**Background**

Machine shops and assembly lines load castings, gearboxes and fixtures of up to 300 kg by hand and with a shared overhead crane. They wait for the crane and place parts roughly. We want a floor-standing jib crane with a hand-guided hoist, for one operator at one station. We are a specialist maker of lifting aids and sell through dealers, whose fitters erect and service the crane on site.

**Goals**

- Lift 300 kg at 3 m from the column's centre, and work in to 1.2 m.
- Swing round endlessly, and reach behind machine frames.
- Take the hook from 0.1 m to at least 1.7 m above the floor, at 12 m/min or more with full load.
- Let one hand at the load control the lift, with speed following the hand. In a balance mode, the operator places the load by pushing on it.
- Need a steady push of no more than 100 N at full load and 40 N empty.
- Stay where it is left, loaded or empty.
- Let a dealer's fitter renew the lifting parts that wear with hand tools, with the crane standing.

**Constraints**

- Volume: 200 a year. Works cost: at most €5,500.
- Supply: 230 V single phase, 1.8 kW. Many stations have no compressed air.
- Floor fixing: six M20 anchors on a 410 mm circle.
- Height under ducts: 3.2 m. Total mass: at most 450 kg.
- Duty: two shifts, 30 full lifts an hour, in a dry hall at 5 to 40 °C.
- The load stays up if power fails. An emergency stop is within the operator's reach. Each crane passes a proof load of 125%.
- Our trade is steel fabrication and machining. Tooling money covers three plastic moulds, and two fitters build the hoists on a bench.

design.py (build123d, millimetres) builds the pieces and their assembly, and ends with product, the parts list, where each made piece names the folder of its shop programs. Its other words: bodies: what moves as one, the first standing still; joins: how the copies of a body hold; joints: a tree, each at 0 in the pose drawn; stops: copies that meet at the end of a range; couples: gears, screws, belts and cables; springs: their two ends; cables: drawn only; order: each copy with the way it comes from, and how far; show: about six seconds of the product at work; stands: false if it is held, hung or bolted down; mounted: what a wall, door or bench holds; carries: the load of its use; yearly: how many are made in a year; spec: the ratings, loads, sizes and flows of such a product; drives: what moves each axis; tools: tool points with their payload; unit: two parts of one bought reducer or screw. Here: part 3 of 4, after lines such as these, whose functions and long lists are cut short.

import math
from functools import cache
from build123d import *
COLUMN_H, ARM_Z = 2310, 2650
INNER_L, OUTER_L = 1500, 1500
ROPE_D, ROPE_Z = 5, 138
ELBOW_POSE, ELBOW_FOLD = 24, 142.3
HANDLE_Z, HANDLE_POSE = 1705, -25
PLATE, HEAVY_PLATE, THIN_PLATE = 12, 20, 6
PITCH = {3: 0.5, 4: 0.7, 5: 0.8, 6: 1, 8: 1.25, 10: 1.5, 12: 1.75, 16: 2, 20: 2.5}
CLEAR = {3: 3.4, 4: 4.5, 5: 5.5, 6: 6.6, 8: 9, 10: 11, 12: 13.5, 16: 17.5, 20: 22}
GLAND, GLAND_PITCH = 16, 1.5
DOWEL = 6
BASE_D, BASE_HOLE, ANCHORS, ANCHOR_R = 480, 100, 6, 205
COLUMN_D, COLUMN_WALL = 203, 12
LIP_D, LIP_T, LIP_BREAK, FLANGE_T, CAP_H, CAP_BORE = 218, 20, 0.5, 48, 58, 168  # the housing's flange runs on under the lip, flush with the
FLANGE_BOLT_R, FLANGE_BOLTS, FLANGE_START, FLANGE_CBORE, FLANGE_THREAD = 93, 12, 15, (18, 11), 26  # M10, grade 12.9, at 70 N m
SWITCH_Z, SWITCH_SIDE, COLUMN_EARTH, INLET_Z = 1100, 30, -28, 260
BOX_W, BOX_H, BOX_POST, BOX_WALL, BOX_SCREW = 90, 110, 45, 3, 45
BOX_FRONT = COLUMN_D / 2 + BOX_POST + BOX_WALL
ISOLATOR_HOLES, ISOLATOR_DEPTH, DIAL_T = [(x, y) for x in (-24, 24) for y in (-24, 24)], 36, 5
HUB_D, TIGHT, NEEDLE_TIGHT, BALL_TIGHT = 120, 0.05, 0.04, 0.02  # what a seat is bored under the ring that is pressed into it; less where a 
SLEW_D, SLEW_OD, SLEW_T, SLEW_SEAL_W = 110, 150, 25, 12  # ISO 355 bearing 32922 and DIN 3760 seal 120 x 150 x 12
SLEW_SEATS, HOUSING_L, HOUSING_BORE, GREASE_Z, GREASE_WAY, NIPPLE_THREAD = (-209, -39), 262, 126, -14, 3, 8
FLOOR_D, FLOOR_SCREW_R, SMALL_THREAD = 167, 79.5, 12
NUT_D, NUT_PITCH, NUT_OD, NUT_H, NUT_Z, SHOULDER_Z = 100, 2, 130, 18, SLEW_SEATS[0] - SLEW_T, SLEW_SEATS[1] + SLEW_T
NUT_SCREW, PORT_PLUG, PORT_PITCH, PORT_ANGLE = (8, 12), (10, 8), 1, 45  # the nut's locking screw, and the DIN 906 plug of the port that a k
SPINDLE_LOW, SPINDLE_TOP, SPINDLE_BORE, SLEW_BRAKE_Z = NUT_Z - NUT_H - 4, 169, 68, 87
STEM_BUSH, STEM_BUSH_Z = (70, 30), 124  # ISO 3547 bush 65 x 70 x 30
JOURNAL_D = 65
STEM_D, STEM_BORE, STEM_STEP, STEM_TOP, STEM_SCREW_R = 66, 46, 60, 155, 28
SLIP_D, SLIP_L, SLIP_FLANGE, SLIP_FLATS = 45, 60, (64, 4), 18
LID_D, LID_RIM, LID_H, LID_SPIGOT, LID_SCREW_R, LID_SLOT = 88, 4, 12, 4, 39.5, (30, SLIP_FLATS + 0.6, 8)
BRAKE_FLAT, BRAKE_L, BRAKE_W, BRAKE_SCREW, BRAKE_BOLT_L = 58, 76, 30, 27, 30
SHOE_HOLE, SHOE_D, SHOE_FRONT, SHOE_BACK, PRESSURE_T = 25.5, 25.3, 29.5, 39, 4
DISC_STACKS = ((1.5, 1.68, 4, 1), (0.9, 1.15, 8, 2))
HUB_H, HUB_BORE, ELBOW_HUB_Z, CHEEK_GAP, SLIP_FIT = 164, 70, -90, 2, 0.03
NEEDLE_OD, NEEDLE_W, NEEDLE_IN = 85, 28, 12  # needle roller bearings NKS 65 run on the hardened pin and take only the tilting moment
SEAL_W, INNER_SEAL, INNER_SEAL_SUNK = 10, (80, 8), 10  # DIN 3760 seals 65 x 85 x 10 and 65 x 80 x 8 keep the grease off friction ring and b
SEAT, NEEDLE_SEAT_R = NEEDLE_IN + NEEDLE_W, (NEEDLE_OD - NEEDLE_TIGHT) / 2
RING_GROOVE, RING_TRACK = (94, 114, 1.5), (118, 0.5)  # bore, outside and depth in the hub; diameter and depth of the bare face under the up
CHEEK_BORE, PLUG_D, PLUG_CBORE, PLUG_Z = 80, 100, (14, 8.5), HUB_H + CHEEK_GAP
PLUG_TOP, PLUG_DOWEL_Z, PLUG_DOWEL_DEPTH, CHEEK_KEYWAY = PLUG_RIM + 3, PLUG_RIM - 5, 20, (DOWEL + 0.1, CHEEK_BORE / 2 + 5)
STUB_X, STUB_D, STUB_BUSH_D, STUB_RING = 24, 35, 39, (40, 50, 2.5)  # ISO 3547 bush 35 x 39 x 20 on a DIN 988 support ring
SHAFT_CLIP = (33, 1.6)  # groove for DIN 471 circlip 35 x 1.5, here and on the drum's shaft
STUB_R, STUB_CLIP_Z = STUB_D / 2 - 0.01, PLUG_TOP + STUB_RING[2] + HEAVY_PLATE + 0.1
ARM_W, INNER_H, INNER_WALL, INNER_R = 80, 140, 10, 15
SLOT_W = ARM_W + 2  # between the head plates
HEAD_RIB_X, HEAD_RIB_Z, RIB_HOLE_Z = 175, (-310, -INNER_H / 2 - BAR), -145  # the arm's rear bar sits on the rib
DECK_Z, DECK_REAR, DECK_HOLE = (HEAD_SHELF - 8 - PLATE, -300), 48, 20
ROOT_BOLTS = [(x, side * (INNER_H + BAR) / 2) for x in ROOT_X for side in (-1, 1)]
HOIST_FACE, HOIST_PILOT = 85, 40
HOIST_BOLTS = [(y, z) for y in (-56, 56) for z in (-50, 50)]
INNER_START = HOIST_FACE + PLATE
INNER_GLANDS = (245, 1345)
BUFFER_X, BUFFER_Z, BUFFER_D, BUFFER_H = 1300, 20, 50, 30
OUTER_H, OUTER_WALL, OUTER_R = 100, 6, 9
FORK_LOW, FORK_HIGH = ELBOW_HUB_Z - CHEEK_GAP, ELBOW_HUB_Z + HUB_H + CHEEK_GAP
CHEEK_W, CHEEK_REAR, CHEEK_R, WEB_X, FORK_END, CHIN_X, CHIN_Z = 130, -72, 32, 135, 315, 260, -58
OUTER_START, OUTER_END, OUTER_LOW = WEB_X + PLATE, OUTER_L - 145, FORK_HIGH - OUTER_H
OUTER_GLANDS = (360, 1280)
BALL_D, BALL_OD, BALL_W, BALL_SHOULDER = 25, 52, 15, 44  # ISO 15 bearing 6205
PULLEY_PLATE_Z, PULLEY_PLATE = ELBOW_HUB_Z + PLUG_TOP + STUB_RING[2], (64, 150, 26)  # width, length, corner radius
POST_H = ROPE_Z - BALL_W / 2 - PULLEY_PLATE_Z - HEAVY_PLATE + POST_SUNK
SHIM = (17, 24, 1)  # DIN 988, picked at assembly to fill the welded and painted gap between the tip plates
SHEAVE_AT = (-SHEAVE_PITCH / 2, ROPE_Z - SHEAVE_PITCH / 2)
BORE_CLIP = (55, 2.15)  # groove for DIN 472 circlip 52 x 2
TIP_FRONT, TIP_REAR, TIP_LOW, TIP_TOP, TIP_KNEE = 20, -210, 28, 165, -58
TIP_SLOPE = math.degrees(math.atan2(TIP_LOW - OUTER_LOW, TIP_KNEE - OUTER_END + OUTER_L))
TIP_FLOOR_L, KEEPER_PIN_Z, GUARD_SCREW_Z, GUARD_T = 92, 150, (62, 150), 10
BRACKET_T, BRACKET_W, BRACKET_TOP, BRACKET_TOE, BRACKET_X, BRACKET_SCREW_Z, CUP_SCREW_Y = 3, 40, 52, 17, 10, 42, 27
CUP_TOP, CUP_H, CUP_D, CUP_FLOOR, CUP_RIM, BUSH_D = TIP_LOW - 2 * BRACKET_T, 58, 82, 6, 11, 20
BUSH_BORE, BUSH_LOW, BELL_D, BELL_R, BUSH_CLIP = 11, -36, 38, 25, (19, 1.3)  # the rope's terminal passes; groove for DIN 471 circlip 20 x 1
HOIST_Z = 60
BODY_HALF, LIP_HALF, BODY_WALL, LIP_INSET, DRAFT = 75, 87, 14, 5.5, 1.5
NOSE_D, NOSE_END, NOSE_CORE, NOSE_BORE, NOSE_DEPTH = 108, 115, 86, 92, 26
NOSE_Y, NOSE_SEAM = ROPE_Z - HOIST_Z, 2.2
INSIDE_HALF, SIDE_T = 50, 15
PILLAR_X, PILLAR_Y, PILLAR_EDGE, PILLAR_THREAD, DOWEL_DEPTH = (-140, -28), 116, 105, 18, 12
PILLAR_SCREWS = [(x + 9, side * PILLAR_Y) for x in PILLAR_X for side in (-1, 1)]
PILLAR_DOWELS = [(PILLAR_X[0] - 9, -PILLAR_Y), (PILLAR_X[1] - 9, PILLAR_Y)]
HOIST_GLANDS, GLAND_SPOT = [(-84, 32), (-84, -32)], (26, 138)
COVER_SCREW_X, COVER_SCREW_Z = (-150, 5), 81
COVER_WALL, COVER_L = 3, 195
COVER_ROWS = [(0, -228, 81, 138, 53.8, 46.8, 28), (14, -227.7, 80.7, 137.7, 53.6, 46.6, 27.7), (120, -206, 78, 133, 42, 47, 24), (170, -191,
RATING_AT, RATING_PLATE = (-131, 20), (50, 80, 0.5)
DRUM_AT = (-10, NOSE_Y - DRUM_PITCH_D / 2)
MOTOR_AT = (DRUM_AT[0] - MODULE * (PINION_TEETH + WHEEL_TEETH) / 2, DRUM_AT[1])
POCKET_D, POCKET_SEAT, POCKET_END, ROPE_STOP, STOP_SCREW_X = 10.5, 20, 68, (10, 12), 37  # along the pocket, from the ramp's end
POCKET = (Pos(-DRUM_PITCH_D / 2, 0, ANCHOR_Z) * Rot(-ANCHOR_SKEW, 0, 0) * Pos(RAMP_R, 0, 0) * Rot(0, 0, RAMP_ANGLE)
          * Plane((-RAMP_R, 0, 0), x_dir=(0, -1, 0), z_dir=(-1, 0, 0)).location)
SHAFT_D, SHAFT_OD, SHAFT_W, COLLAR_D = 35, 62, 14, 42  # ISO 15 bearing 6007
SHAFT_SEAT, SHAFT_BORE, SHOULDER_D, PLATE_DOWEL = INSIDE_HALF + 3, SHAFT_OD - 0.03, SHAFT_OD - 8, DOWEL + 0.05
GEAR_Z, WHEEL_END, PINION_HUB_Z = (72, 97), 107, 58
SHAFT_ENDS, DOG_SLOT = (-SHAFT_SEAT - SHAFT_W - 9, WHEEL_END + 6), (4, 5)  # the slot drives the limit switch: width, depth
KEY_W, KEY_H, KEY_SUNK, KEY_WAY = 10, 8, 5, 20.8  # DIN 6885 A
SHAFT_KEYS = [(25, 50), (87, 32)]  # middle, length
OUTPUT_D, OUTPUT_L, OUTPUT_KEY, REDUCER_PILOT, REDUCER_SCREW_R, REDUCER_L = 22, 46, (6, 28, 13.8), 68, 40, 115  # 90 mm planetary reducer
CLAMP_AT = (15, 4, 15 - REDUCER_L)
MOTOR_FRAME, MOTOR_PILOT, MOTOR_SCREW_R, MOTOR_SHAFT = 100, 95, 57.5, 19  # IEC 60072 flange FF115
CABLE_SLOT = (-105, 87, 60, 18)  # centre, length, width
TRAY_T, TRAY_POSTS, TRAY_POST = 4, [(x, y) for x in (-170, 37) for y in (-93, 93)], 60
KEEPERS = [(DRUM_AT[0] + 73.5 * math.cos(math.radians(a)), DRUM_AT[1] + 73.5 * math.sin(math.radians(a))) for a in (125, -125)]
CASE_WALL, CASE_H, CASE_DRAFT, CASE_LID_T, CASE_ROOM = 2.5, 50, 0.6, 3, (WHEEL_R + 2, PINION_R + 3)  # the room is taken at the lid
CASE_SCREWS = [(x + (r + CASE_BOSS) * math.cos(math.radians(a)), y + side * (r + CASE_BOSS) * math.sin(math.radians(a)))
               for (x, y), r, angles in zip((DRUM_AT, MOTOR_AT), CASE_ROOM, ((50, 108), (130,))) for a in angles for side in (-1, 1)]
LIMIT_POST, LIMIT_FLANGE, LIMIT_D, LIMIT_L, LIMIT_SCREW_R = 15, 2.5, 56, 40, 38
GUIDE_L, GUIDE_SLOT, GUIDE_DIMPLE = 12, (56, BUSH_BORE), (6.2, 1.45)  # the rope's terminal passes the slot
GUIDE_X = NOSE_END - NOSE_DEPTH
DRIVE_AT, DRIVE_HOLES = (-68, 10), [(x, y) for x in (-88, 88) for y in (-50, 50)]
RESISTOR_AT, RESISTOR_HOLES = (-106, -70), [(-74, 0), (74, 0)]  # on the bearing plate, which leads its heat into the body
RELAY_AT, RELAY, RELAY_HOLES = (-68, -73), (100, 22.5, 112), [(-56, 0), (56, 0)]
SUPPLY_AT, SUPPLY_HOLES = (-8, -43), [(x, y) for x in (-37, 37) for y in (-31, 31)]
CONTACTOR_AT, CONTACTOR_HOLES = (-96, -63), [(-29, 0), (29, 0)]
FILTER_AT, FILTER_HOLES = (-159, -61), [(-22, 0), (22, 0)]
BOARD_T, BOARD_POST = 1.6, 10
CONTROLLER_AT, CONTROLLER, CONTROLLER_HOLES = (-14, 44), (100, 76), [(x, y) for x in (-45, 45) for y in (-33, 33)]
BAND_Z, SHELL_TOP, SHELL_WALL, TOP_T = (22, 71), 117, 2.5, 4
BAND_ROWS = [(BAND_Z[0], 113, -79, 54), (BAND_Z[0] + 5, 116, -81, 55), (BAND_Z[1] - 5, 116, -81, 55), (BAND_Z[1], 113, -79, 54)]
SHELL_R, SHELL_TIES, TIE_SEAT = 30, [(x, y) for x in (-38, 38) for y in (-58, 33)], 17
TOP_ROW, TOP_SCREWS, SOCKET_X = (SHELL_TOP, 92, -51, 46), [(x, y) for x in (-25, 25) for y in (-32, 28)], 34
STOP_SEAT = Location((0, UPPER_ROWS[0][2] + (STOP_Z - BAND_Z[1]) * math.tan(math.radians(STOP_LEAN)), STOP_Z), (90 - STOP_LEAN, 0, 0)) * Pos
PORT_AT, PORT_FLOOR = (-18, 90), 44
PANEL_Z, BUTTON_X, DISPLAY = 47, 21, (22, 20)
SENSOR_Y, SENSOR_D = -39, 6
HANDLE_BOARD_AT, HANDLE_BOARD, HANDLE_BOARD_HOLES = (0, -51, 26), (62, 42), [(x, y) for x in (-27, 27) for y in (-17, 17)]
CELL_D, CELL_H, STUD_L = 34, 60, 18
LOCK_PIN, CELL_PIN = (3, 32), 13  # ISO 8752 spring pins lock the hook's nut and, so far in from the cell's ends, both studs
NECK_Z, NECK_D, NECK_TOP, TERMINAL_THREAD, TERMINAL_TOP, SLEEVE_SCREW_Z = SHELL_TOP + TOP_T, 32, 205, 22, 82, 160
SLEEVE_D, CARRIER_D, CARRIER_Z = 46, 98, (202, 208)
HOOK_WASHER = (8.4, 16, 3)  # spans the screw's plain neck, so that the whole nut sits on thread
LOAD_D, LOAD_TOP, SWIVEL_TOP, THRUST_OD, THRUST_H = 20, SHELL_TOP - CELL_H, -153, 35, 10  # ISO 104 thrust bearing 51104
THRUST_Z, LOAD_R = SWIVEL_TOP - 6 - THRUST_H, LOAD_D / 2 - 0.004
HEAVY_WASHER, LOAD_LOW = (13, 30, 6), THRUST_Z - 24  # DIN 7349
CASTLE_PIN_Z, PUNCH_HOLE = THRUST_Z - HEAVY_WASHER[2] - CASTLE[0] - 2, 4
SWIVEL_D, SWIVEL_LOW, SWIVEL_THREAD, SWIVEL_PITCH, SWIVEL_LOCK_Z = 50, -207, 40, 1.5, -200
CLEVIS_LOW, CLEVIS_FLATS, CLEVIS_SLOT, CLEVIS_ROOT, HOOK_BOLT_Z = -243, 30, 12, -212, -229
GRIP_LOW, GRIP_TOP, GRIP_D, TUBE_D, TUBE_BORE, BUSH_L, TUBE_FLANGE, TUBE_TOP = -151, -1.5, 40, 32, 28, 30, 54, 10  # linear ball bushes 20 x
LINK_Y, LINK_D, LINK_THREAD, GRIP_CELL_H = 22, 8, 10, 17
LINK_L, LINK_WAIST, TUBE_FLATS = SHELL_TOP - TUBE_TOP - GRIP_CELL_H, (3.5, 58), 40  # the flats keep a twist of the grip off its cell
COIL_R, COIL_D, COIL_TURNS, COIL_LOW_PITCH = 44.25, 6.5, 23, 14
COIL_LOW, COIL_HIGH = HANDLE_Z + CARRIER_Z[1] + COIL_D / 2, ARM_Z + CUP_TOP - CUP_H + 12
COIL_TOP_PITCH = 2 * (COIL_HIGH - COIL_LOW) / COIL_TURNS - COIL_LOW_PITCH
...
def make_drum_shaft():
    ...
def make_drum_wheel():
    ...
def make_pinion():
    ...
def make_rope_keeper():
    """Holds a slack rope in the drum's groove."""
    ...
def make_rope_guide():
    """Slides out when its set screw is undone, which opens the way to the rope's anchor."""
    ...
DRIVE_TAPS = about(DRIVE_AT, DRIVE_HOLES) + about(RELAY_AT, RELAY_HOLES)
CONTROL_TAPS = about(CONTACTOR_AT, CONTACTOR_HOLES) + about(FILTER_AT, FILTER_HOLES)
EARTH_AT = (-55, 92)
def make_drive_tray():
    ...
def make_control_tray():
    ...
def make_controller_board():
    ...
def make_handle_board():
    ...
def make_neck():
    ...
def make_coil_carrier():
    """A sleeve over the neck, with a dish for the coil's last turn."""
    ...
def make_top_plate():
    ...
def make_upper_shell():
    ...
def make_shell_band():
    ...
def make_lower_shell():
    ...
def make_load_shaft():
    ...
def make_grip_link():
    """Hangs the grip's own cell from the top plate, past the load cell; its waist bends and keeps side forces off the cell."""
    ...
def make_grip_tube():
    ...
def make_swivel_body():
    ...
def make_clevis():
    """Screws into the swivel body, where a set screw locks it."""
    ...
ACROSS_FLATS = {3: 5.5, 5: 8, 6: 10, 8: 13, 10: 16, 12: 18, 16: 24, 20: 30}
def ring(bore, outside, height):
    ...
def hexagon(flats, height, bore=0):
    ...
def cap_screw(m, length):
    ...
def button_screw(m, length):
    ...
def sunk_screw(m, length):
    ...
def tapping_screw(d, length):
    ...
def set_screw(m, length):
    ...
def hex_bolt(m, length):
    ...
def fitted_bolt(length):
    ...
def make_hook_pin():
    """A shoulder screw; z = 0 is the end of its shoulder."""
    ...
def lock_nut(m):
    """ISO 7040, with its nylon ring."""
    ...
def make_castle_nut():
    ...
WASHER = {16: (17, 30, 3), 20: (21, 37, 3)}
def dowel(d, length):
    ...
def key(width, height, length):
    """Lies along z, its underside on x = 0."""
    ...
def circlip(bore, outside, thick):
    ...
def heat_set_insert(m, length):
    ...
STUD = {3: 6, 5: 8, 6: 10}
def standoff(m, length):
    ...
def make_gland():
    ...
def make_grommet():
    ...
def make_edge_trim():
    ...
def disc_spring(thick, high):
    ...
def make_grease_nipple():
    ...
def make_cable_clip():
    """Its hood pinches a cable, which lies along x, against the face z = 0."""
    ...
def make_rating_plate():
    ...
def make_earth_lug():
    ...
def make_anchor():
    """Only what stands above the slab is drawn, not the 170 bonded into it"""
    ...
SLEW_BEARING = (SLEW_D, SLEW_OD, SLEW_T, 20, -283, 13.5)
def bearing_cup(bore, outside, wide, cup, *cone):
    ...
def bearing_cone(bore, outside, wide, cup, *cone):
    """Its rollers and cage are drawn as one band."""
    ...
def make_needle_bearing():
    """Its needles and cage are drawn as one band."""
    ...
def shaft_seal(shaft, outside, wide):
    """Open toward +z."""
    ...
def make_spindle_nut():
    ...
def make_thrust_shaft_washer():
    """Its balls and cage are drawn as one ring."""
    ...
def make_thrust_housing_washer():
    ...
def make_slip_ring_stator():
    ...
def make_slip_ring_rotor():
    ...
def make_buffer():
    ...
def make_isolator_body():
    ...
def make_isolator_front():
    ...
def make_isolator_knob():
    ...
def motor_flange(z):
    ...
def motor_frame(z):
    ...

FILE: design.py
def make_reducer_housing():
    with BuildPart() as p:
        Cylinder(REDUCER_PILOT / 2 - 0.02, 5, align=UP)
        Cylinder(45, REDUCER_L, align=DOWN)
        extrude(motor_flange(-REDUCER_L), 35)
        revolve(half_section([(MOTOR_PILOT / 2, -REDUCER_L), (MOTOR_PILOT / 2, 4 - REDUCER_L), (23, 4 - REDUCER_L), (23, -70), (6.05, -70), (6.05, -40.2), (30.05, -40.2), (30.05, -9.8), (17.55, -9.8), (17.55, 5)]), Axis.Z, mode=CUT)
        with PolarLocations(REDUCER_SCREW_R, 4, 45):
            Cylinder(6 / 2, 13, align=DOWN, mode=CUT)
        with Locations((0, 0, -REDUCER_L)), PolarLocations(MOTOR_SCREW_R, 4, 45):
            Cylinder(8 / 2, 18, align=UP, mode=CUT)
        with Locations(facing(CLAMP_AT, (0, 1, 0))):
            Cylinder(5, MOTOR_FRAME, align=UP, mode=CUT)  # way to the clamping screw
    return p.part


OUTPUT_KEY_AT = (OUTPUT_D / 2 - 3.5, 0, 27)


def make_reducer_output():
    shoulder = PINION_HUB_Z - INSIDE_HALF
    with BuildPart() as p:
        revolve(half_section([(30, -40), (30, -10), (17.5, -10), (17.5, shoulder), (OUTPUT_D / 2, shoulder), (OUTPUT_D / 2, OUTPUT_L - 1), (OUTPUT_D / 2 - 1, OUTPUT_L)]), Axis.Z)
        with Locations(OUTPUT_KEY_AT):
            add(key(OUTPUT_KEY[0], 6, OUTPUT_KEY[1]), mode=CUT)
        with Locations((0, 0, OUTPUT_L)):
            Cylinder(8 / 2, 19, align=DOWN, mode=CUT)
        with Locations((0, 0, -40)):
            Cylinder(6.2, 22, align=UP, mode=CUT)  # room for the sun gear
    return p.part


def make_reducer_input():
    """The sun shaft with its slit clamping hub."""
    with BuildPart() as p:
        revolve(half_section([(22, 6 - REDUCER_L), (22, -70.2), (6, -70.2), (6, -19)]), Axis.Z)
        with Locations((0, 0, -REDUCER_L)):
            Cylinder(MOTOR_SHAFT / 2, 37, align=UP, mode=CUT)
            Box(30, 1.5, 34, align=(Align.MIN, Align.CENTER, Align.MIN), mode=CUT)
        with Locations(facing(CLAMP_AT, (0, 1, 0))):
            Cylinder(4.6, 20, align=UP, mode=CUT)
            Cylinder(CLEAR[5] / 2, CLAMP_AT[1], align=DOWN, mode=CUT)
            Cylinder(5 / 2, 30, align=DOWN, mode=CUT)
    return p.part


def motor_plug(z):
    return facing((0, MOTOR_FRAME / 2 - 12, z), (0, 1, 0))


def make_motor_stator():
    with BuildPart() as p:
        Cylinder(MOTOR_PILOT / 2 - 0.02, 3, align=UP)
        extrude(motor_flange(-10), 10)
        extrude(motor_frame(-110), 100)
        with Locations(motor_plug(-92)):
            Cylinder(11, 42, align=UP)
        revolve(half_section([(7.05, -110), (7.05, -95.3), (25.5, -95.3), (25.5, -19.7), (MOTOR_SHAFT / 2 + 0.05, -19.7), (MOTOR_SHAFT / 2 + 0.05, 3)]), Axis.Z, mode=CUT)
        with PolarLocations(MOTOR_SCREW_R, 4, 45):
            Hole(CLEAR[8] / 2)
    return p.part


def make_motor_rotor():
    with BuildPart() as p:
        revolve(half_section([(7, -168), (7, -95), (25, -95), (25, -20), (MOTOR_SHAFT / 2, -20), (MOTOR_SHAFT / 2, 34), (MOTOR_SHAFT / 2 - 1, 35)]), Axis.Z)
    return p.part


def make_motor_brake():
    with BuildPart() as p:
        extrude(motor_frame(-150), 40)
        Hole(7.2)
    return p.part


def make_motor_encoder():
    with BuildPart() as p:
        revolve(half_section([(36, -178), (40, -174), (40, -150)]), Axis.Z)
        with Locations(motor_plug(-163)):
            Cylinder(8, 16, align=UP)
        with Locations((0, 0, -150)):
            Cylinder(7.2, 20, align=DOWN, mode=CUT)
    return p.part


def footed_box(length, width, height, holes, foot):
    """A unit on a base with ears along x."""
    with BuildPart() as p:
        Box(length, width, height, align=UP)
        Box(2 * max(x for x, _ in holes) + 9, width, foot, align=UP)
        with Locations(*holes):
            Hole(CLEAR[4] / 2)
    return p.part


EAR = 3


def make_servo_drive():
    with BuildPart() as p:
        add(footed_box(164, 124, 75, DRIVE_HOLES, EAR))
        with Locations((0, 0, 16)), GridLocations(0, 10, 1, 11):
            Box(164, 6, 22, mode=CUT)  # heat sink
        with Locations((-30, 50, 75), (45, 50, 75)):
            Box(60, 12, 12, align=UP)  # plugs
    return p.part


def make_braking_resistor():
    return footed_box(134, 30, 20, RESISTOR_HOLES, EAR)


def make_safety_relay():
    return footed_box(*RELAY, RELAY_HOLES, EAR)


def make_contactor():
    return footed_box(48, 45, 57, CONTACTOR_HOLES, EAR)


def make_mains_filter():
    return footed_box(34, 44, 32, FILTER_HOLES, EAR)


def make_power_supply():
    with BuildPart() as p:
        Box(99, 82, 30, align=UP)
        with Locations((-41, 0, 17)):
            Box(17, 82, 13, align=UP, mode=CUT)  # terminal row
        with Locations((8, 0, 30)), GridLocations(12, 12, 6, 6):
            Hole(3.5, 1)
        with Locations(*SUPPLY_HOLES):
            Cylinder(3 / 2, 5, align=UP, mode=CUT)
    return p.part


def make_limit_switch():
    with BuildPart() as p:
        Cylinder(LIMIT_D / 2, LIMIT_L, align=UP)
        Cylinder(LIMIT_SCREW_R + 5, LIMIT_FLANGE, align=UP)
        with PolarLocations(LIMIT_SCREW_R, 3, 270):
            Hole(CLEAR[3] / 2)
        revolve(half_section([(4.05, 0), (4.05, 9.95), (7.1, 9.95), (7.1, 20.05)]), Axis.Z, mode=CUT)
        with Locations(*[facing((0, -LIMIT_D / 2, z), (0, -1, 0)) for z in (22, 32)]):
            Cylinder(2.5, 3, align=DOWN, mode=CUT)  # a setting screw for each cam
    return p.part


def make_limit_shaft():
    """Its blade lies in the drum shaft's slot."""
    with BuildPart() as p:
        revolve(half_section([(4, -3), (4, 10), (7, 10), (7, 20)]), Axis.Z)
        with Locations((0, 0, -3)):
            Box(14, DOG_SLOT[0] - 0.2, 5, align=DOWN)
    return p.part


def make_load_cell():
    with BuildPart() as p:
        Cylinder(CELL_D / 2, CELL_H)
        chamfer(p.edges().filter_by(GeomType.CIRCLE), 2)
        with Locations(*[facing((0, 0, side * CELL_H / 2), (0, 0, side)) for side in (-1, 1)]):
            Cylinder(12 / 2, STUD_L + 3, align=DOWN, mode=CUT)
        with Locations(*[facing((0, 0, side * (CELL_H / 2 - CELL_PIN)), (1, 0, 0)) for side in (-1, 1)]):
            Hole(LOCK_PIN[0] / 2)
    return p.part


def make_grip_cell():
    with BuildPart() as p:
        revolve(half_section([(2, -6), (2, 0), (6, 0), (6, GRIP_CELL_H), (2, GRIP_CELL_H), (2, GRIP_CELL_H + 6)]), Axis.Z)
    return p.part


def make_rope_terminal():
    """The stud that is swaged on the rope's end; z = 0 is the neck's top."""
    with BuildPart() as p:
        revolve(half_section([(4, -18), (5, -17), (5, 14), (4.5, 15), (4.5, TERMINAL_TOP - 4), (3, TERMINAL_TOP)]), Axis.Z)
        with Locations((0, 0, 23)), GridLocations(10, 0, 2, 1):
            Box(3, 10, 10, mode=CUT)  # spanner flats
    return p.part


def make_socket():
    with BuildPart() as p:
        add(hexagon(18, 4))
        Cylinder(GLAND / 2, 13, align=DOWN)
        with Locations((0, 0, 4)):
            Cylinder(12 / 2, 9, align=DOWN, mode=CUT)
    return p.part


def plug_ring():
    return half_section([(6, -8), (6, 0), (10, 0), (10, 12), (9.5, 13), (9.5, 22)])


def make_straight_plug():
    with BuildPart() as p:
        revolve(plug_ring(), Axis.Z)
        revolve(half_section([(9.5, 22), (9.5, 42), (6, 55)]), Axis.Z)
    return p.part


def make_angled_plug():
    with BuildPart() as p:
        revolve(plug_ring(), Axis.Z)
        revolve(half_section([(9.5, 22), (9.5, 32), (7, 35)]), Axis.Z)
        with Locations(facing((0, 0, 26), (1, 0, 0))):
            Cone(7.5, 5, 22, align=UP)
    return p.part


def make_cable_coupling():
    with BuildPart() as p:
        revolve(half_section([(4, -22), (5.5, -20), (5.5, -4), (4.5, -4), (4.5, 14)]), Axis.Z)
        with Locations((0, 0, -12)):
            add(hexagon(17, 6))
    return p.part


def make_coupling_plug():
    with BuildPart() as p:
        revolve(half_section([(6, 14), (6, 34), (4.5, 36)]), Axis.Z)
        with Locations(facing((0, 0, 29), (-1, 0, 0))):
            Cone(5.5, 4.5, 32, align=UP)
    return p.part


def make_stop_body():
    with BuildPart() as p:
        revolve(half_section([(7.5, -30), (7.5, -12), (8, -12), (8, 0), (10, 0), (10, 5), (6, 5), (6, 8)]), Axis.Z)
    return p.part


def make_stop_head():
    with BuildPart() as p:
        with Locations((0, 0, 8)):
            Cylinder(15, 12, align=UP)
        fillet(p.edges().sort_by(Axis.Z)[-1], 5)
    return p.part


def make_mode_button():
    with BuildPart() as p:
        revolve(half_section([(5, -18), (5, -12), (6, -12), (6, 0), (7, 0), (7, 1), (6.5, 1.5), (4.5, 1.5), (4.5, 1.8)]), Axis.Z)
    return p.part


def make_display():
    with BuildPart() as p:
        Box(DISPLAY[0] - 0.6, DISPLAY[1] - 0.6, 8, align=DOWN)
        with BuildSketch():
            RectangleRounded(DISPLAY[0] + 4, DISPLAY[1] + 6, 2)
        extrude(amount=1.2)
    return p.part


HOOK_EYE, HOOK_SEAT_Z = -5, -82


def make_hook():
    """Hangs from the bolt at the origin, in the plane x = 0."""
    spine = [(-1, -20, 5, 8), (-11, -33, 7, 8.5), (-23, -50, 9.5, 10), (-26.5, -68, 11, 11), (-18.5, -85.5, 11.5, 11.5), (0, HOOK_SEAT_Z - 11, 11.5, 11), (17, -85, 10, 9.5), (25, -69, 7.5, 7), (27, -55, 5, 4.5), (29, -48, 3, 3)]  # y, z, half thickness, half depth
    path = Edge.make_spline([Vector(0, y, z) for y, z, _, _ in spine], parameters=list(range(len(spine))))
    with BuildPart() as p:
        for k, (y, z, thick, deep) in enumerate(spine):
            with BuildSketch(Plane((0, y, z), x_dir=(1, 0, 0), z_dir=path.tangent_at(Vector(0, y, z)))):
                Ellipse(thick, deep)
        loft()
        with Locations(facing((0, 0, HOOK_EYE), (1, 0, 0))):
            Torus(14.6, 4.55)
    return p.part


def make_hook_latch():
    with BuildPart() as p:
        with BuildSketch(Plane.YZ):
            Polygon((-4, -31), (25, -56), (26, -54), (-3, -28), align=None)
        extrude(amount=3.5, both=True)
        add(make_hook(), mode=CUT)
    return p.part


def make_coiled_cable():
    """It hangs from the cup; its own weight opens the upper turns."""
    spread = (COIL_TOP_PITCH - COIL_LOW_PITCH) / (2 * COIL_TURNS)
    turns = [k / 8 for k in range(8 * COIL_TURNS + 1)]
    path = Edge.make_spline([Vector(COIL_R * math.cos(2 * math.pi * t), COIL_R * math.sin(2 * math.pi * t), COIL_LOW_PITCH * t + spread * t * t) for t in turns])
    with BuildPart() as p:
        with BuildSketch(Plane(path @ 0, z_dir=path % 0)):
            Circle(COIL_D / 2 - 0.05)
        sweep(path=Wire([path.trim(k / (2 * COIL_TURNS), (k + 1) / (2 * COIL_TURNS)) for k in range(2 * COIL_TURNS)]), is_frenet=True)
    return p.part


# ================================================================ frames
UPRIGHT, ACROSS, FLIP = Rot(90, 0, 0), Plane.YZ.location, Rot(180, 0, 0)
FLOOR = Location()
COLUMN = Rot(0, 0, SWITCH_SIDE)
SWITCH = COLUMN * Pos(0, 0, SWITCH_Z) * ACROSS
ARM = Pos(0, 0, ARM_Z) * Rot(0, 0, 180)
SLEW = ARM * Pos(0, 0, COLUMN_H - ARM_Z)
HOUSING = COLUMN * Pos(0, 0, COLUMN_H) * Rot(0, 0, -90)
LID = SLEW * Pos(0, 0, SPINDLE_TOP)
SLEW_ENDS = (SLEW * Pos(0, 0, SLEW_SEATS[0]) * FLIP, SLEW * Pos(0, 0, SLEW_SEATS[1]))
ELBOW_HUB = ARM * Pos(INNER_L, 0, ELBOW_HUB_Z) * Rot(0, 0, 180)
SPINDLE_NUT = HOUSING * Rot(0, 0, PORT_ANGLE) * Pos(0, 0, NUT_Z) * FLIP
BEARING_ENDS = (ELBOW_HUB * Pos(0, 0, SEAT) * FLIP, ELBOW_HUB * Pos(0, 0, HUB_H - SEAT))
BRAKES = (SLEW * brake_at(SLEW_BRAKE_Z), ELBOW_HUB * brake_at(HUB_H / 2))
STACK_Z = SHOE_BACK + PRESSURE_T
STACK_TOPS = [STACK_Z + count // nested * (high + (nested - 1) * thick) for thick, high, count, nested in DISC_STACKS]
FORE = ARM * Pos(INNER_L, 0, 0) * Rot(0, 0, ELBOW_POSE)
PIN = FORE * Pos(0, 0, ELBOW_HUB_Z)
STUB = PIN * Pos(STUB_X, 0, 0)
CARRIER = FORE * Pos(STUB_X, 0, 0) * Rot(0, 0, -ELBOW_POSE / 2)
PULLEYS = [CARRIER * Pos(x, y, ROPE_Z) for x, y in PULLEY_SPOTS]
TIP = FORE * Pos(OUTER_L, 0, 0)
SHEAVE = TIP * Pos(SHEAVE_AT[0], 0, SHEAVE_AT[1]) * UPRIGHT
CUP = TIP * Pos(0, 0, CUP_TOP)
COUPLING = TIP * Pos(-100, 0, -133) * Rot(0, 118, 0)
HOIST = ARM * Pos(0, 0, HOIST_Z) * UPRIGHT
SIDES = (1, -1)
DRUM = HOIST * Pos(*DRUM_AT)
REDUCER = HOIST * Pos(*MOTOR_AT, INSIDE_HALF)
MOTOR = REDUCER * Pos(0, 0, -REDUCER_L)
PLATE_OUT = INSIDE_HALF + SIDE_T
DRIVE_Z, CONTROL_Z = PLATE_OUT + TRAY_POST + TRAY_T, -PLATE_OUT - TRAY_POST - TRAY_T
LIMIT = DRUM * Pos(0, 0, -PLATE_OUT - LIMIT_POST) * FLIP
EARTHS = (HOIST * Pos(*EARTH_AT, CONTROL_Z) * FLIP, SWITCH * Pos(0, COLUMN_EARTH, COLUMN_D / 2))
HANDLE = Pos(TIP.position.X, TIP.position.Y, HANDLE_Z) * Rot(0, 0, HANDLE_POSE)
PANEL = HANDLE * Pos(0, BAND_ROWS[1][2], PANEL_Z) * UPRIGHT
PORT = HANDLE * facing((-PORT_FLOOR, *PORT_AT), (-1, 0, 0))
SOCKETS = [HANDLE * Pos(side * SOCKET_X, 0, NECK_Z) * Rot(0, 0, 90) for side in (-1, 1)]
HOOK = HANDLE * Pos(0, 0, HOOK_BOLT_Z)
COIL = Pos(TIP.position.X, TIP.position.Y, COIL_LOW) * Rot(0, 0, ELBOW_POSE)


def on_face(frame, spots, z, side=1):
    """Places on the face at z that looks along side * z."""
    return [frame * Pos(x, y, z) * (FLIP if side < 0 else Pos()) for x, y in spots]


def disc_stack(brake, thick, high, count, nested):
    """The springs from the shoe outward; their outer edges bear on the pressure discs."""
    spring, pack = disc_spring(thick, high), high + (nested - 1) * thick
    return [brake * Pos(0, 0, STACK_Z + (k // nested) * pack + (k % nested) * thick + (k // nested % 2) * high) * Rot(180 * (k // nested % 2), 0, 0) * spring for k in range(count)]


def both_faces(frame, spots, z, way=1):
    return [place for side in SIDES for place in on_face(frame, spots, side * z, side * way)]


if __name__ == "__main__":
    base_rib, head_deck, brake_plate, brake_shoe, pressure_disc, bolt_bar = make_base_rib(), make_head_deck(), make_brake_plate(), make_brake_shoe(), make_pressure_disc(), make_bolt_bar()
    fork_side, tip_plate, pulley_post, guide_pulley, sheave_spacer = make_fork_side(), make_tip_plate(), make_pulley_post(), make_guide_pulley(), make_sheave_spacer()
    cup_bracket, rope_keeper, hoist_cover = make_cup_bracket(), make_rope_keeper(), make_hoist_cover()
    anchor, gland, buffer, grease_nipple, cable_clip = make_anchor(), make_gland(), make_buffer(), make_grease_nipple(), make_cable_clip()
    slew_cup, slew_cone, needle_bearing = bearing_cup(*SLEW_BEARING), bearing_cone(*SLEW_BEARING), make_needle_bearing()
    lip_seal, inner_seal = shaft_seal(JOURNAL_D, NEEDLE_OD, SEAL_W), shaft_seal(JOURNAL_D, *INNER_SEAL)
    socket, mode_button, grommet, edge_trim, earth_lug = make_socket(), make_mode_button(), make_grommet(), make_edge_trim(), make_earth_lug()
    washer = {m: ring(*sizes) for m, sizes in WASHER.items()}
    nut = {m: hexagon(ACROSS_FLATS[m], height, m) for m, height in ((6, 3.2), (10, 5), (20, 18))}
    panel_nut = {d: hexagon(d + 3, 2.5, d) for d in (12, 16)}
    ball_inner, ball_outer, heavy_washer, shim = ring(BALL_D, 33.6, BALL_W), ring(34, BALL_OD, BALL_W), ring(*HEAVY_WASHER), ring(*SHIM)
    shaft_inner, shaft_outer, shaft_clip = ring(SHAFT_D, 43.6, SHAFT_W), ring(44, SHAFT_OD, SHAFT_W), circlip(SHAFT_CLIP[0], 40.6, 1.5)
    dowel_pin, lock_pin, insert, grip_bush = dowel(DOWEL, 24), ring(1.8, *LOCK_PIN), heat_set_insert(4, 6), ring(LOAD_D + 0.03, TUBE_BORE, BUSH_L)
    shell_screw, board_screw, bore_clip = tapping_screw(3.5, 13), tapping_screw(2.2, 6.5), circlip(45.6, BORE_CLIP[0], 2)

    anchors = circle_of(ANCHOR_R, ANCHORS)
    side_y, head_y, box_screws = ARM_W / 2, SLOT_W / 2 + PLATE, [(0, -BOX_SCREW), (0, BOX_SCREW)]
    roots, floor_z, axle_end = ARM * UPRIGHT, -HOUSING_L - THIN_PLATE, SHEAVE * Pos(0, 0, side_y + THIN_PLATE)
    balls = [place * Pos(0, 0, -BALL_W / 2) for place in (*PULLEYS, SHEAVE)]
    shaft_seats = both_faces(DRUM, [(0, 0)], SHAFT_SEAT)
    glands = [COLUMN * facing((COLUMN_D / 2, 0, INLET_Z), (1, 0, 0)), *on_face(ARM, [(x, 0) for x in INNER_GLANDS], -INNER_H / 2, -1), *on_face(FORE, [(x, 0) for x in OUTER_GLANDS], OUTER_LOW, -1),
              *[HOIST * facing((x, -GLAND_SPOT[1], z), (0, -1, 0)) for x, z in HOIST_GLANDS], HOUSING * Pos(0, 0, floor_z) * FLIP, LID * Pos(0, 0, LID_H)]
    cup_holes, limit_holes = [(x, y) for y in (-CUP_SCREW_Y, CUP_SCREW_Y) for x in (-BRACKET_X, BRACKET_X)], circle_of(LIMIT_SCREW_R, 3, 270)
    bracket_screws = both_faces(TIP * UPRIGHT, [(x, BRACKET_SCREW_Z) for x in (-BRACKET_X, BRACKET_X)], side_y + THIN_PLATE + BRACKET_T)
    dowels = both_faces(HOIST, PILLAR_DOWELS, INSIDE_HALF - DOWEL_DEPTH + 1) + [PIN * facing((CHEEK_BORE / 2 - PLUG_DOWEL_DEPTH, 0, PLUG_DOWEL_Z), (1, 0, 0))]
    lock_pins = [HANDLE * facing((-LOCK_PIN[1] / 2, 0, z), (1, 0, 0)) for z in (SHELL_TOP - CELL_PIN, LOAD_TOP + CELL_PIN, CASTLE_PIN_Z)]
    short_m4 = on_face(HOIST, DRIVE_TAPS, DRIVE_Z + EAR) + on_face(HOIST, CONTROL_TAPS, CONTROL_Z - EAR, -1) + [place * Pos(0, 0, 0.8) for place in EARTHS] + on_face(HOIST, about(RESISTOR_AT, RESISTOR_HOLES), -PLATE_OUT - EAR, -1)
    slew_m4 = on_face(HOUSING, circle_of(STEM_SCREW_R, 3), STEM_TOP + SLIP_FLANGE[1]) + on_face(LID, circle_of(LID_SCREW_R, 4, 45), LID_RIM) + on_face(HOUSING, circle_of(FLOOR_SCREW_R, 4), floor_z, -1)
    long_m5 = (on_face(TIP * ACROSS, [(0, z) for z in GUARD_SCREW_Z], TIP_FRONT + THIN_PLATE) + [REDUCER * facing(CLAMP_AT, (0, 1, 0))] + on_face(CUP, cup_holes, -CUP_FLOOR, -1)
               + on_face(HOUSING, circle_of(STEM_SCREW_R, 4), floor_z, -1))
    clips = (CUP * CUP_CLIP, HANDLE * DISH_CLIP)
    short_m3 = on_face(HOIST, about(SUPPLY_AT, SUPPLY_HOLES), CONTROL_Z + TRAY_T) + on_face(HOIST, about(CONTROLLER_AT, CONTROLLER_HOLES), CONTROL_Z - BOARD_POST - BOARD_T, -1) + on_face(LIMIT, limit_holes, LIMIT_FLANGE)
    cover_screws = both_faces(HOIST * Rot(-90, 0, 0), [(x, side * COVER_SCREW_Z) for x in COVER_SCREW_X for side in SIDES], COVER_ROWS[0][3])
    buttons = [PANEL * Pos(side * BUTTON_X, 0, 0) for side in SIDES]

    assembly = Compound(children=[
        *[place * anchor for place in on_face(FLOOR, anchors, 0)],  # Anchor
        *[place * washer[20] for place in on_face(FLOOR, anchors, HEAVY_PLATE)],  # Washer M20
        *[place * nut[20] for place in on_face(FLOOR, anchors, HEAVY_PLATE + WASHER[20][2])],  # Nut M20
        FLOOR * make_base_plate(),  # Base plate-1
        *[Rot(0, 0, (k + 0.5) * 360 / ANCHORS) * Pos(COLUMN_D / 2, PLATE / 2, HEAVY_PLATE) * UPRIGHT * base_rib for k in range(ANCHORS)],  # Base rib
        COLUMN * Pos(0, 0, HEAVY_PLATE) * make_column_tube(),  # Column tube-1
        HOUSING * Pos(0, 0, -FLANGE_T) * make_column_cap(),  # Column cap-1
        SWITCH * make_switch_box(),  # Switch box-1
        SWITCH * Pos(0, 0, BOX_FRONT) * make_isolator_body(),  # Isolator-1
        SWITCH * Pos(0, 0, BOX_FRONT) * make_isolator_front(),  # Isolator front-1
        SWITCH * Pos(0, 0, BOX_FRONT) * make_isolator_knob(),  # Isolator knob-1
        *[place * button_screw(4, 16) for place in on_face(SWITCH, ISOLATOR_HOLES, BOX_FRONT + DIAL_T)],  # Button screw M4x16
        *[place * standoff(5, BOX_POST) for place in on_face(SWITCH, box_screws, COLUMN_D / 2)],  # Standoff M5x45
        *[place * gland for place in glands],  # Gland
        HOUSING * make_bearing_housing(),  # Bearing housing-1
        *[place * cap_screw(10, 60) for place in on_face(SLEW, FLANGE_HOLES, -FLANGE_CBORE[1])],  # Screw M10x60
        *[place * grease_nipple for place in (HOUSING * GREASE_PORT, HOIST * Pos(0, 0, PLATE_OUT) * CASE_PORT)],  # Grease nipple
        *[place * slew_cup for place in SLEW_ENDS],  # Slew cup
        *[place * slew_cone for place in SLEW_ENDS],  # Slew cone
        SLEW * FLIP * shaft_seal(HUB_D, SLEW_OD, SLEW_SEAL_W),  # Slew seal-1
        SLEW * make_spindle(),  # Spindle-1
        SPINDLE_NUT * make_spindle_nut(),  # Spindle nut-1
        SPINDLE_NUT * facing((NUT_D / 2 + NUT_SCREW[1], 0, NUT_H / 2), (1, 0, 0)) * set_screw(*NUT_SCREW),  # Nut locking screw-1
        HOUSING * NUT_PORT * Pos(0, 0, -0.3) * set_screw(*PORT_PLUG),  # Port plug-1
        HOUSING * Pos(0, 0, floor_z) * make_housing_floor(),  # Housing floor-1
        HOUSING * make_brake_post(),  # Brake post-1
        SLEW * Pos(0, 0, STEM_BUSH_Z) * ring(JOURNAL_D + 0.06, *STEM_BUSH),  # Post bush-1
        HOUSING * Pos(0, 0, STEM_TOP) * make_slip_ring_stator(),  # Slip ring stator-1
        SLEW * Pos(0, 0, STEM_TOP) * make_slip_ring_rotor(),  # Slip ring rotor-1
        LID * make_spindle_cap(),  # Spindle cap-1

        *[place * cap_screw(4, 12) for place in slew_m4],  # Screw M4x12
        ELBOW_HUB * make_hub(),  # Hub-1
        *[place * needle_bearing for place in BEARING_ENDS],  # Needle bearing
        *[place * Pos(0, 0, SEAT) * FLIP * lip_seal for place in BEARING_ENDS],  # Lip seal
        *[place * Pos(0, 0, -INNER_SEAL_SUNK) * inner_seal for place in BEARING_ENDS],  # Inner seal
        ELBOW_HUB * Pos(0, 0, HUB_H - RING_GROOVE[2]) * make_friction_ring(),  # Friction ring-1
        *[place * brake_shoe for place in [brake * Rot(0, 0, 90) for brake in BRAKES]],  # Brake shoe
        *[place * Pos(0, 0, z) * pressure_disc for place, top in zip(BRAKES, STACK_TOPS) for z in (SHOE_BACK, top)],  # Pressure disc
        *disc_stack(BRAKES[0], *DISC_STACKS[0]),  # Disc spring
        *disc_stack(BRAKES[1], *DISC_STACKS[1]),  # Light disc spring
        *[place * Pos(0, 0, BRAKE_FLAT) * brake_plate for place in BRAKES],  # Brake plate
        *[place * Pos(x, 0, BRAKE_FLAT + PLATE) * cap_screw(6, 20) for place in BRAKES for x in (-BRAKE_SCREW, BRAKE_SCREW)],  # Screw M6x20
        *[place * Pos(0, 0, top + PRESSURE_T + BRAKE_BOLT_L) * hex_bolt(10, BRAKE_BOLT_L) for place, top in zip(BRAKES, STACK_TOPS)],  # Bolt M10x30
        *[place * nut[10] for place in [brake * Pos(0, 0, BRAKE_FLAT + PLATE) for brake in BRAKES] + [HANDLE * Pos(0, 0, NECK_TOP)]],  # Thin nut M10
        ARM * Pos(0, head_y, 0) * UPRIGHT * make_head_plate_left(),  # Head plate left-1
        ARM * Pos(0, -SLOT_W / 2, 0) * UPRIGHT * make_head_plate_right(),  # Head plate right-1
        ARM * Pos(HEAD_RIB_X, 0, 0) * ACROSS * make_head_rib(),  # Head rib-1
        *[place * grommet for place in (ARM * Pos(HEAD_RIB_X, 0, RIB_HOLE_Z) * ACROSS, SWITCH * Pos(0, 0, COLUMN_D / 2 - COLUMN_WALL))],  # Grommet
        *[ARM * place * head_deck for place in (Pos(0, 0, DECK_Z[0]), Pos(0, 0, DECK_Z[1] + PLATE) * FLIP)],  # Head deck
        ARM * make_inner_tube(),  # Inner tube-1
        *[place * bolt_bar for place in on_face(roots, ROOT_BOLTS, 0)],  # Bolt bar
        ARM * Pos(HOIST_FACE, 0, 0) * ACROSS * make_hoist_flange(),  # Hoist flange-1
        *[place * fitted_bolt(135) for place in on_face(roots, ROOT_BOLTS, head_y + WASHER[16][2])],  # Fitted bolt M16x135
        *[place * washer[16] for place in both_faces(roots, ROOT_BOLTS, head_y) + [axle_end]],  # Washer M16
        *[place * Pos(0, 0, WASHER[16][2]) * lock_nut(16) for place in on_face(roots, ROOT_BOLTS, -head_y, -1) + [axle_end]],  # Lock nut M16
        *[place * hex_bolt(12, 30) for place in on_face(ARM * ACROSS, HOIST_BOLTS, INNER_START)],  # Bolt M12x30
        *[place * buffer for place in both_faces(roots, [(BUFFER_X, BUFFER_Z)], side_y)],  # Buffer
        FORE * Pos(0, 0, FORK_LOW - HEAVY_PLATE) * make_lower_cheek(),  # Lower cheek-1
        FORE * Pos(0, 0, FORK_HIGH) * make_upper_cheek(),  # Upper cheek-1
        FORE * Pos(WEB_X, 0, FORK_LOW) * ACROSS * make_fork_web(),  # Fork web-1
        *[FORE * Pos(0, y, 0) * UPRIGHT * fork_side for y in (side_y + PLATE, -side_y)],  # Fork side
        FORE * Pos(0, 0, OUTER_LOW + OUTER_H / 2) * make_outer_tube(),  # Outer tube-1
        *[TIP * Pos(0, y, 0) * UPRIGHT * tip_plate for y in (side_y + THIN_PLATE, -side_y)],  # Tip plate
        TIP * Pos(TIP_FRONT, 0, 0) * ACROSS * make_tip_front(),  # Tip front-1
        FORE * Pos(OUTER_END, 0, OUTER_LOW) * Rot(0, -TIP_SLOPE, 0) * Pos(THIN_PLATE * math.tan(math.radians(TIP_SLOPE)), 0, 0) * make_tip_floor(),  # Tip floor-1
        PIN * make_elbow_pin(),  # Elbow pin-1
        PIN * make_pin_plug(),  # Pin plug-1
        STUB * Pos(0, 0, PLUG_TOP) * ring(*STUB_RING),  # Support ring-1
        CARRIER * Pos(0, 0, PULLEY_PLATE_Z) * ring(STUB_D + 0.04, STUB_BUSH_D, HEAVY_PLATE),  # Stub bush-1
        CARRIER * Pos(0, 0, PULLEY_PLATE_Z) * make_pulley_plate(),  # Pulley plate-1
        *[place * Pos(0, 0, -BALL_W / 2 - POST_H) * pulley_post for place in PULLEYS],  # Pulley post
        *[place * guide_pulley for place in PULLEYS],  # Guide pulley
        *[place * ball_inner for place in balls],  # Pulley bearing inner
        *[place * ball_outer for place in balls],  # Pulley bearing outer
        *[place * Pos(0, 0, BALL_W / 2 + HEAVY_WASHER[2]) * cap_screw(12, 50) for place in PULLEYS],  # Screw M12x50
        SHEAVE * make_tip_sheave(),  # Tip sheave-1
        *[place * Pos(0, 0, BALL_W / 2) * bore_clip for place in (SHEAVE, *[pulley * FLIP for pulley in PULLEYS])],  # Bore circlip
        *[place * sheave_spacer for place in both_faces(SHEAVE, [(0, 0)], side_y - SHIM[2], -1)],  # Sheave spacer
        *[place * shim for place in both_faces(SHEAVE, [(0, 0)], side_y, -1)],  # Shim
        SHEAVE * FLIP * Pos(0, 0, side_y + THIN_PLATE) * fitted_bolt(120),  # Fitted bolt M16x120-1
        TIP * Pos(SHEAVE_AT[0], 45, KEEPER_PIN_Z) * UPRIGHT * ring(3.6, DOWEL, 90),  # Keeper pin-1
        TIP * Pos(TIP_FRONT - GUARD_T, 0, 0) * ACROSS * make_rope_guard(),  # Rope guard-1
        *[place * cap_screw(5, 16) for place in long_m5],  # Screw M5x16
        CUP * make_coil_cup(),  # Coil cup-1
        CUP * make_rope_bush(),  # Rope bush-1
        CUP * circlip(BUSH_CLIP[0], 24.2, 1.2),  # Bush circlip-1
        *[place * lock_nut(5) for place in on_face(CUP, cup_holes, BRACKET_T)],  # Lock nut M5
        *[CUP * Rot(0, 0, turn) * cup_bracket for turn in (0, 180)],  # Cup bracket
        *[place * cap_screw(5, 10) for place in bracket_screws + on_face(SWITCH, box_screws, BOX_FRONT) + [DRUM * STOP_SCREW_SEAT]],  # Screw M5x10
        COUPLING * make_cable_coupling(),  # Cable coupling-1
        COUPLING * make_coupling_plug(),  # Coupling plug-1
        COIL * make_coiled_cable(),  # Coiled cable-1
        *[place * cable_clip for place in clips],  # Cable clip
        *[place * Pos(0, CLIP_SCREW, CLIP_T) * button_screw(4, 6) for place in clips],  # Button screw M4x6
        HOIST * make_hoist_body(),  # Hoist body-1
        HOIST * Pos(GUIDE_X, NOSE_Y, 0) * Rot(0, 90, 0) * make_rope_guide(),  # Rope guide-1
        HOIST * Pos(0, 0, INSIDE_HALF) * make_gear_plate(),  # Gear plate-1
        HOIST * Pos(0, 0, -PLATE_OUT) * make_bearing_plate(),  # Bearing plate-1
        *[place * dowel_pin for place in dowels],  # Dowel 6x24
        *[place * cap_screw(8, 30) for place in both_faces(HOIST, PILLAR_SCREWS, PLATE_OUT)],  # Screw M8x30
        *[place * rope_keeper for place in on_face(HOIST, KEEPERS, 0)],  # Rope keeper
        *[place * cap_screw(6, 30) for place in both_faces(HOIST, KEEPERS, PLATE_OUT)],  # Screw M6x30
        *[place * cap_screw(6, 25) for place in on_face(REDUCER, circle_of(REDUCER_SCREW_R, 4, 45), SIDE_T)],  # Screw M6x25
        DRUM * make_drum_shaft(),  # Drum shaft-1
        DRUM * make_drum(),  # Drum-1
        DRUM * POCKET * facing((POCKET_SEAT, 0, 0), (1, 0, 0)) * ring(ROPE_D, *ROPE_STOP),  # Rope stop-1
        HOIST * facing((GUIDE_X + GUIDE_L / 2, NOSE_Y + NOSE_D / 2, 0), (0, 1, 0)) * set_screw(6, 10),  # Set screw M6x10-1
        DRUM * Pos(SHAFT_D / 2 - KEY_SUNK, 0, SHAFT_KEYS[0][0]) * key(KEY_W, KEY_H, SHAFT_KEYS[0][1]),  # Drum key-1
        DRUM * Pos(SHAFT_D / 2 - KEY_SUNK, 0, SHAFT_KEYS[1][0]) * key(KEY_W, KEY_H, SHAFT_KEYS[1][1]),  # Wheel key-1
        *[place * shaft_inner for place in shaft_seats],  # Drum bearing inner
        *[place * shaft_outer for place in shaft_seats],  # Drum bearing outer
        *[place * shaft_clip for place in (DRUM * Pos(0, 0, WHEEL_END), DRUM * FLIP * Pos(0, 0, SHAFT_SEAT + SHAFT_W), STUB * Pos(0, 0, STUB_CLIP_Z + 0.1) * Rot(0, 0, 90))],  # Shaft circlip
        DRUM * make_drum_wheel(),  # Drum wheel-1
        HOIST * Pos(*MOTOR_AT) * make_pinion(),  # Pinion-1
        REDUCER * Pos(*OUTPUT_KEY_AT) * key(OUTPUT_KEY[0], 6, OUTPUT_KEY[1]),  # Pinion key-1
        HOIST * Pos(*MOTOR_AT, GEAR_Z[1]) * ring(8.4, 30, 3),  # Pinion washer-1
        HOIST * Pos(*MOTOR_AT, GEAR_Z[1] + 3) * cap_screw(8, 20),  # Screw M8x20-1
        HOIST * Pos(0, 0, PLATE_OUT) * make_gear_case(),  # Gear case-1
        HOIST * Pos(0, 0, PLATE_OUT) * CASE_PORT * FLIP * Pos(0, 0, CASE_WALL) * nut[6],  # Thin nut M6-1
        HOIST * Pos(0, 0, PLATE_OUT + CASE_H) * make_gear_lid(),  # Gear lid-1
        REDUCER * make_reducer_housing(),  # Reducer housing-1
        REDUCER * make_reducer_output(),  # Reducer output-1
        REDUCER * make_reducer_input(),  # Reducer input-1
        MOTOR * make_motor_stator(),  # Motor stator-1
        MOTOR * make_motor_rotor(),  # Motor rotor-1
        MOTOR * make_motor_brake(),  # Motor brake-1
        MOTOR * make_motor_encoder(),  # Motor encoder-1
        *[place * cap_screw(8, 25) for place in on_face(MOTOR, circle_of(MOTOR_SCREW_R, 4, 45), -10, -1) + on_face(PIN, PIN_SCREWS, PLUG_TOP - PLUG_CBORE[1])],  # Screw M8x25
        *[place * standoff(3, LIMIT_POST) for place in on_face(LIMIT, limit_holes, -LIMIT_POST)],  # Standoff M3x15
        LIMIT * make_limit_switch(),  # Limit switch-1
        LIMIT * make_limit_shaft(),  # Limit switch shaft-1
        *[place * standoff(6, TRAY_POST) for place in both_faces(HOIST, TRAY_POSTS, PLATE_OUT)],  # Standoff M6x60
        *[place * edge_trim for place in both_faces(HOIST, [CABLE_SLOT[:2]], PLATE_OUT + TRAY_POST)],  # Edge trim
        HOIST * Pos(0, 0, DRIVE_Z - TRAY_T) * make_drive_tray(),  # Drive tray-1
        HOIST * Pos(0, 0, CONTROL_Z) * make_control_tray(),  # Control tray-1
        *[place * cap_screw(6, 10) for place in on_face(HOIST, TRAY_POSTS, DRIVE_Z) + on_face(HOIST, TRAY_POSTS, CONTROL_Z, -1)],  # Screw M6x10
        HOIST * Pos(*DRIVE_AT, DRIVE_Z) * make_servo_drive(),  # Servo drive-1
        HOIST * Pos(*RESISTOR_AT, -PLATE_OUT) * FLIP * make_braking_resistor(),  # Braking resistor-1
        HOIST * Pos(*RELAY_AT, DRIVE_Z) * make_safety_relay(),  # Safety relay-1
        HOIST * Pos(*SUPPLY_AT, CONTROL_Z) * FLIP * make_power_supply(),  # Power supply-1
        HOIST * Pos(*CONTACTOR_AT, CONTROL_Z) * FLIP * make_contactor(),  # Contactor-1
        HOIST * Pos(*FILTER_AT, CONTROL_Z) * FLIP * make_mains_filter(),  # Mains filter-1
        *[place * earth_lug for place in EARTHS],  # Earth lug
        *[place * cap_screw(4, 8) for place in short_m4],  # Screw M4x8
        *[place * standoff(3, BOARD_POST) for place in on_face(HOIST, about(CONTROLLER_AT, CONTROLLER_HOLES), CONTROL_Z, -1)],  # Standoff M3x10
        HOIST * Pos(*CONTROLLER_AT, CONTROL_Z - BOARD_POST) * FLIP * make_controller_board(),  # Controller board-1
        *[place * cap_screw(3, 8) for place in short_m3],  # Screw M3x8
        *[place * hoist_cover for place in both_faces(HOIST, [(0, 0)], BODY_HALF)],  # Hoist cover
        HOIST * Pos(*RATING_AT, BODY_HALF + COVER_L) * make_rating_plate(),  # Rating plate-1
        *[place * button_screw(4, 10) for place in cover_screws],  # Button screw M4x10
        HANDLE * Pos(0, 0, SHELL_TOP) * make_top_plate(),  # Top plate-1
        HANDLE * make_neck(),  # Neck-1
        HANDLE * Pos(0, 0, NECK_TOP) * make_rope_terminal(),  # Rope terminal-1
        HANDLE * make_coil_carrier(),  # Coil carrier-1
        HANDLE * facing((0, -SLEEVE_D / 2, SLEEVE_SCREW_Z), (0, -1, 0)) * button_screw(5, 16),  # Button screw M5x16-1
        *[place * socket for place in (*SOCKETS, PORT)],  # Socket
        SOCKETS[0] * Pos(0, 0, 4) * make_straight_plug(),  # Straight plug-1
        SOCKETS[1] * Pos(0, 0, 4) * Rot(0, 0, -90) * make_angled_plug(),  # Angled plug-1
        HANDLE * Pos(0, 0, SHELL_TOP - CELL_H / 2) * make_load_cell(),  # Load cell-1
        HANDLE * make_load_shaft(),  # Load shaft-1
        HANDLE * make_upper_shell(),  # Upper shell-1
        HANDLE * make_shell_band(),  # Shell band-1
        HANDLE * make_lower_shell(),  # Lower shell-1
        *[place * shell_screw for place in on_face(HANDLE, TOP_SCREWS, NECK_Z)],  # Tapping screw 3.5x13
        *[place * insert for place in on_face(HANDLE, SHELL_TIES, BAND_Z[1], -1)],  # Insert M4
        *[place * cap_screw(4, 60) for place in on_face(HANDLE, SHELL_TIES, TIE_SEAT, -1) + on_face(HOIST, CASE_SCREWS, PLATE_OUT + CASE_H + CASE_LID_T)],  # Screw M4x60
        HANDLE * STOP_SEAT * make_stop_body(),  # Emergency stop-1
        HANDLE * STOP_SEAT * make_stop_head(),  # Emergency stop head-1
        *[place * FLIP * Pos(0, 0, SHELL_WALL) * panel_nut[16] for place in (HANDLE * STOP_SEAT, PORT)],  # Panel nut M16
        *[place * mode_button for place in buttons],  # Mode button
        *[place * FLIP * Pos(0, 0, SHELL_WALL) * Rot(0, 0, 90) * panel_nut[12] for place in buttons],  # Panel nut M12
        PANEL * make_display(),  # Display-1
        HANDLE * Pos(0, SENSOR_Y, 0) * dowel(SENSOR_D, 20),  # Hand sensor-1
        HANDLE * Pos(*HANDLE_BOARD_AT) * make_handle_board(),  # Handle board-1
        *[place * board_screw for place in on_face(HANDLE, about(HANDLE_BOARD_AT, HANDLE_BOARD_HOLES), HANDLE_BOARD_AT[2] + BOARD_T)],  # Tapping screw 2.2x6.5
        HANDLE * make_grip_tube(),  # Grip tube-1
        HANDLE * Pos(0, 0, GRIP_LOW) * ring(TUBE_D, GRIP_D, GRIP_TOP - GRIP_LOW),  # Grip-1
        *[HANDLE * Pos(0, 0, z) * grip_bush for z in (GRIP_LOW, TUBE_TOP - BUSH_L)],  # Grip bush
        HANDLE * Pos(0, LINK_Y, TUBE_TOP) * make_grip_cell(),  # Grip cell-1
        HANDLE * Pos(0, LINK_Y, SHELL_TOP - LINK_L / 2) * make_grip_link(),  # Grip link-1
        HANDLE * Pos(0, LINK_Y, NECK_Z) * sunk_screw(4, 12),  # Sunk screw M4x12-1
        HANDLE * make_swivel_body(),  # Swivel body-1
        HANDLE * Pos(0, 0, THRUST_Z) * make_thrust_shaft_washer(),  # Thrust shaft washer-1
        HANDLE * Pos(0, 0, THRUST_Z) * make_thrust_housing_washer(),  # Thrust housing washer-1
        *[place * heavy_washer for place in (HANDLE * Pos(0, 0, THRUST_Z) * FLIP, *[pulley * Pos(0, 0, BALL_W / 2) for pulley in PULLEYS])],  # Heavy washer
        HANDLE * Pos(0, 0, THRUST_Z - HEAVY_WASHER[2]) * FLIP * make_castle_nut(),  # Castle nut-1
        *[place * lock_pin for place in lock_pins],  # Lock pin
        HANDLE * facing((0, SWIVEL_D / 2, SWIVEL_LOCK_Z), (0, 1, 0)) * set_screw(5, 5),  # Set screw M5x5-1
        HANDLE * make_clevis(),  # Clevis-1
        HOOK * Rot(0, -90, 0) * Pos(0, 0, -CLEVIS_FLATS / 2) * make_hook_pin(),  # Hook pin-1
        HOOK * Rot(0, 90, 0) * Pos(0, 0, CLEVIS_FLATS / 2) * ring(*HOOK_WASHER),  # Hook washer-1
        HOOK * Rot(0, 90, 0) * Pos(0, 0, CLEVIS_FLATS / 2 + HOOK_WASHER[2]) * lock_nut(8),  # Lock nut M8-1
        HOOK * make_hook(),  # Hook-1
        HOOK * make_hook_latch(),  # Hook latch-1
    ])


# ================================================================ product
def point(frame, x=0, y=0, z=0):
    return [round(v, 3) for v in (frame * Pos(x, y, z)).position]


def heading(frame, way):
    """way: "+x", "-y+z" and so on, or a vector, in the frame."""
    if isinstance(way, str):
        way = [way.count("+" + axis) - way.count("-" + axis) for axis in "xyz"]
    return [round(v, 5) for v in ((frame * Pos(*way)).position - frame.position).normalized()]


def of(name, first=1, last=None):
    return [f"{name}-{k}" for k in range(first, (last or first) + 1)]


def ones(*names):
    return [name + "-1" for name in names]


def made(folder, material, finish, **more):
    return {"folder": folder, "material": material, "finish": finish, **more}


def bought(name, material, finish, grams, *threads, **more):
    return {"bought": name, "material": material, "finish": finish, "grams": grams, **({"threads": list(threads)} if threads else {}), **more}


def thread(male, d, start, end, at=(0, 0), pitch=None):
    return {"male": male, "d": d, "pitch": pitch or PITCH[d], "from": [*at, start], "to": [*at, end]}


def bought_standoff(m, length, grams):
    return bought(f"brass hexagon spacer M{m}, {length} long, with a {STUD[m]} mm stud", "brass", "brass", grams, thread(True, m, 0, -STUD[m]), thread(False, m, length, length - 2 * m - 1))


S355, ALLOY, AL = "structural steel S355", "alloy steel 42CrMo4", "aluminium 6061-T6"
YELLOW, RED, GREY, ORANGE, BLACK = "#f5a300 paint", "#d23c1e paint", "#3b3c3f plastic", "#f0591e paint", "#18181a plastic"
WELDED = ["Base plate", "Base rib", "Column tube", "Column cap", "Hub", "Head plate left", "Head plate right", "Head rib", "Head deck", "Inner tube", "Bolt bar", "Hoist flange",
          "Lower cheek", "Upper cheek", "Fork web", "Fork side", "Outer tube", "Tip plate", "Tip front", "Tip floor"]
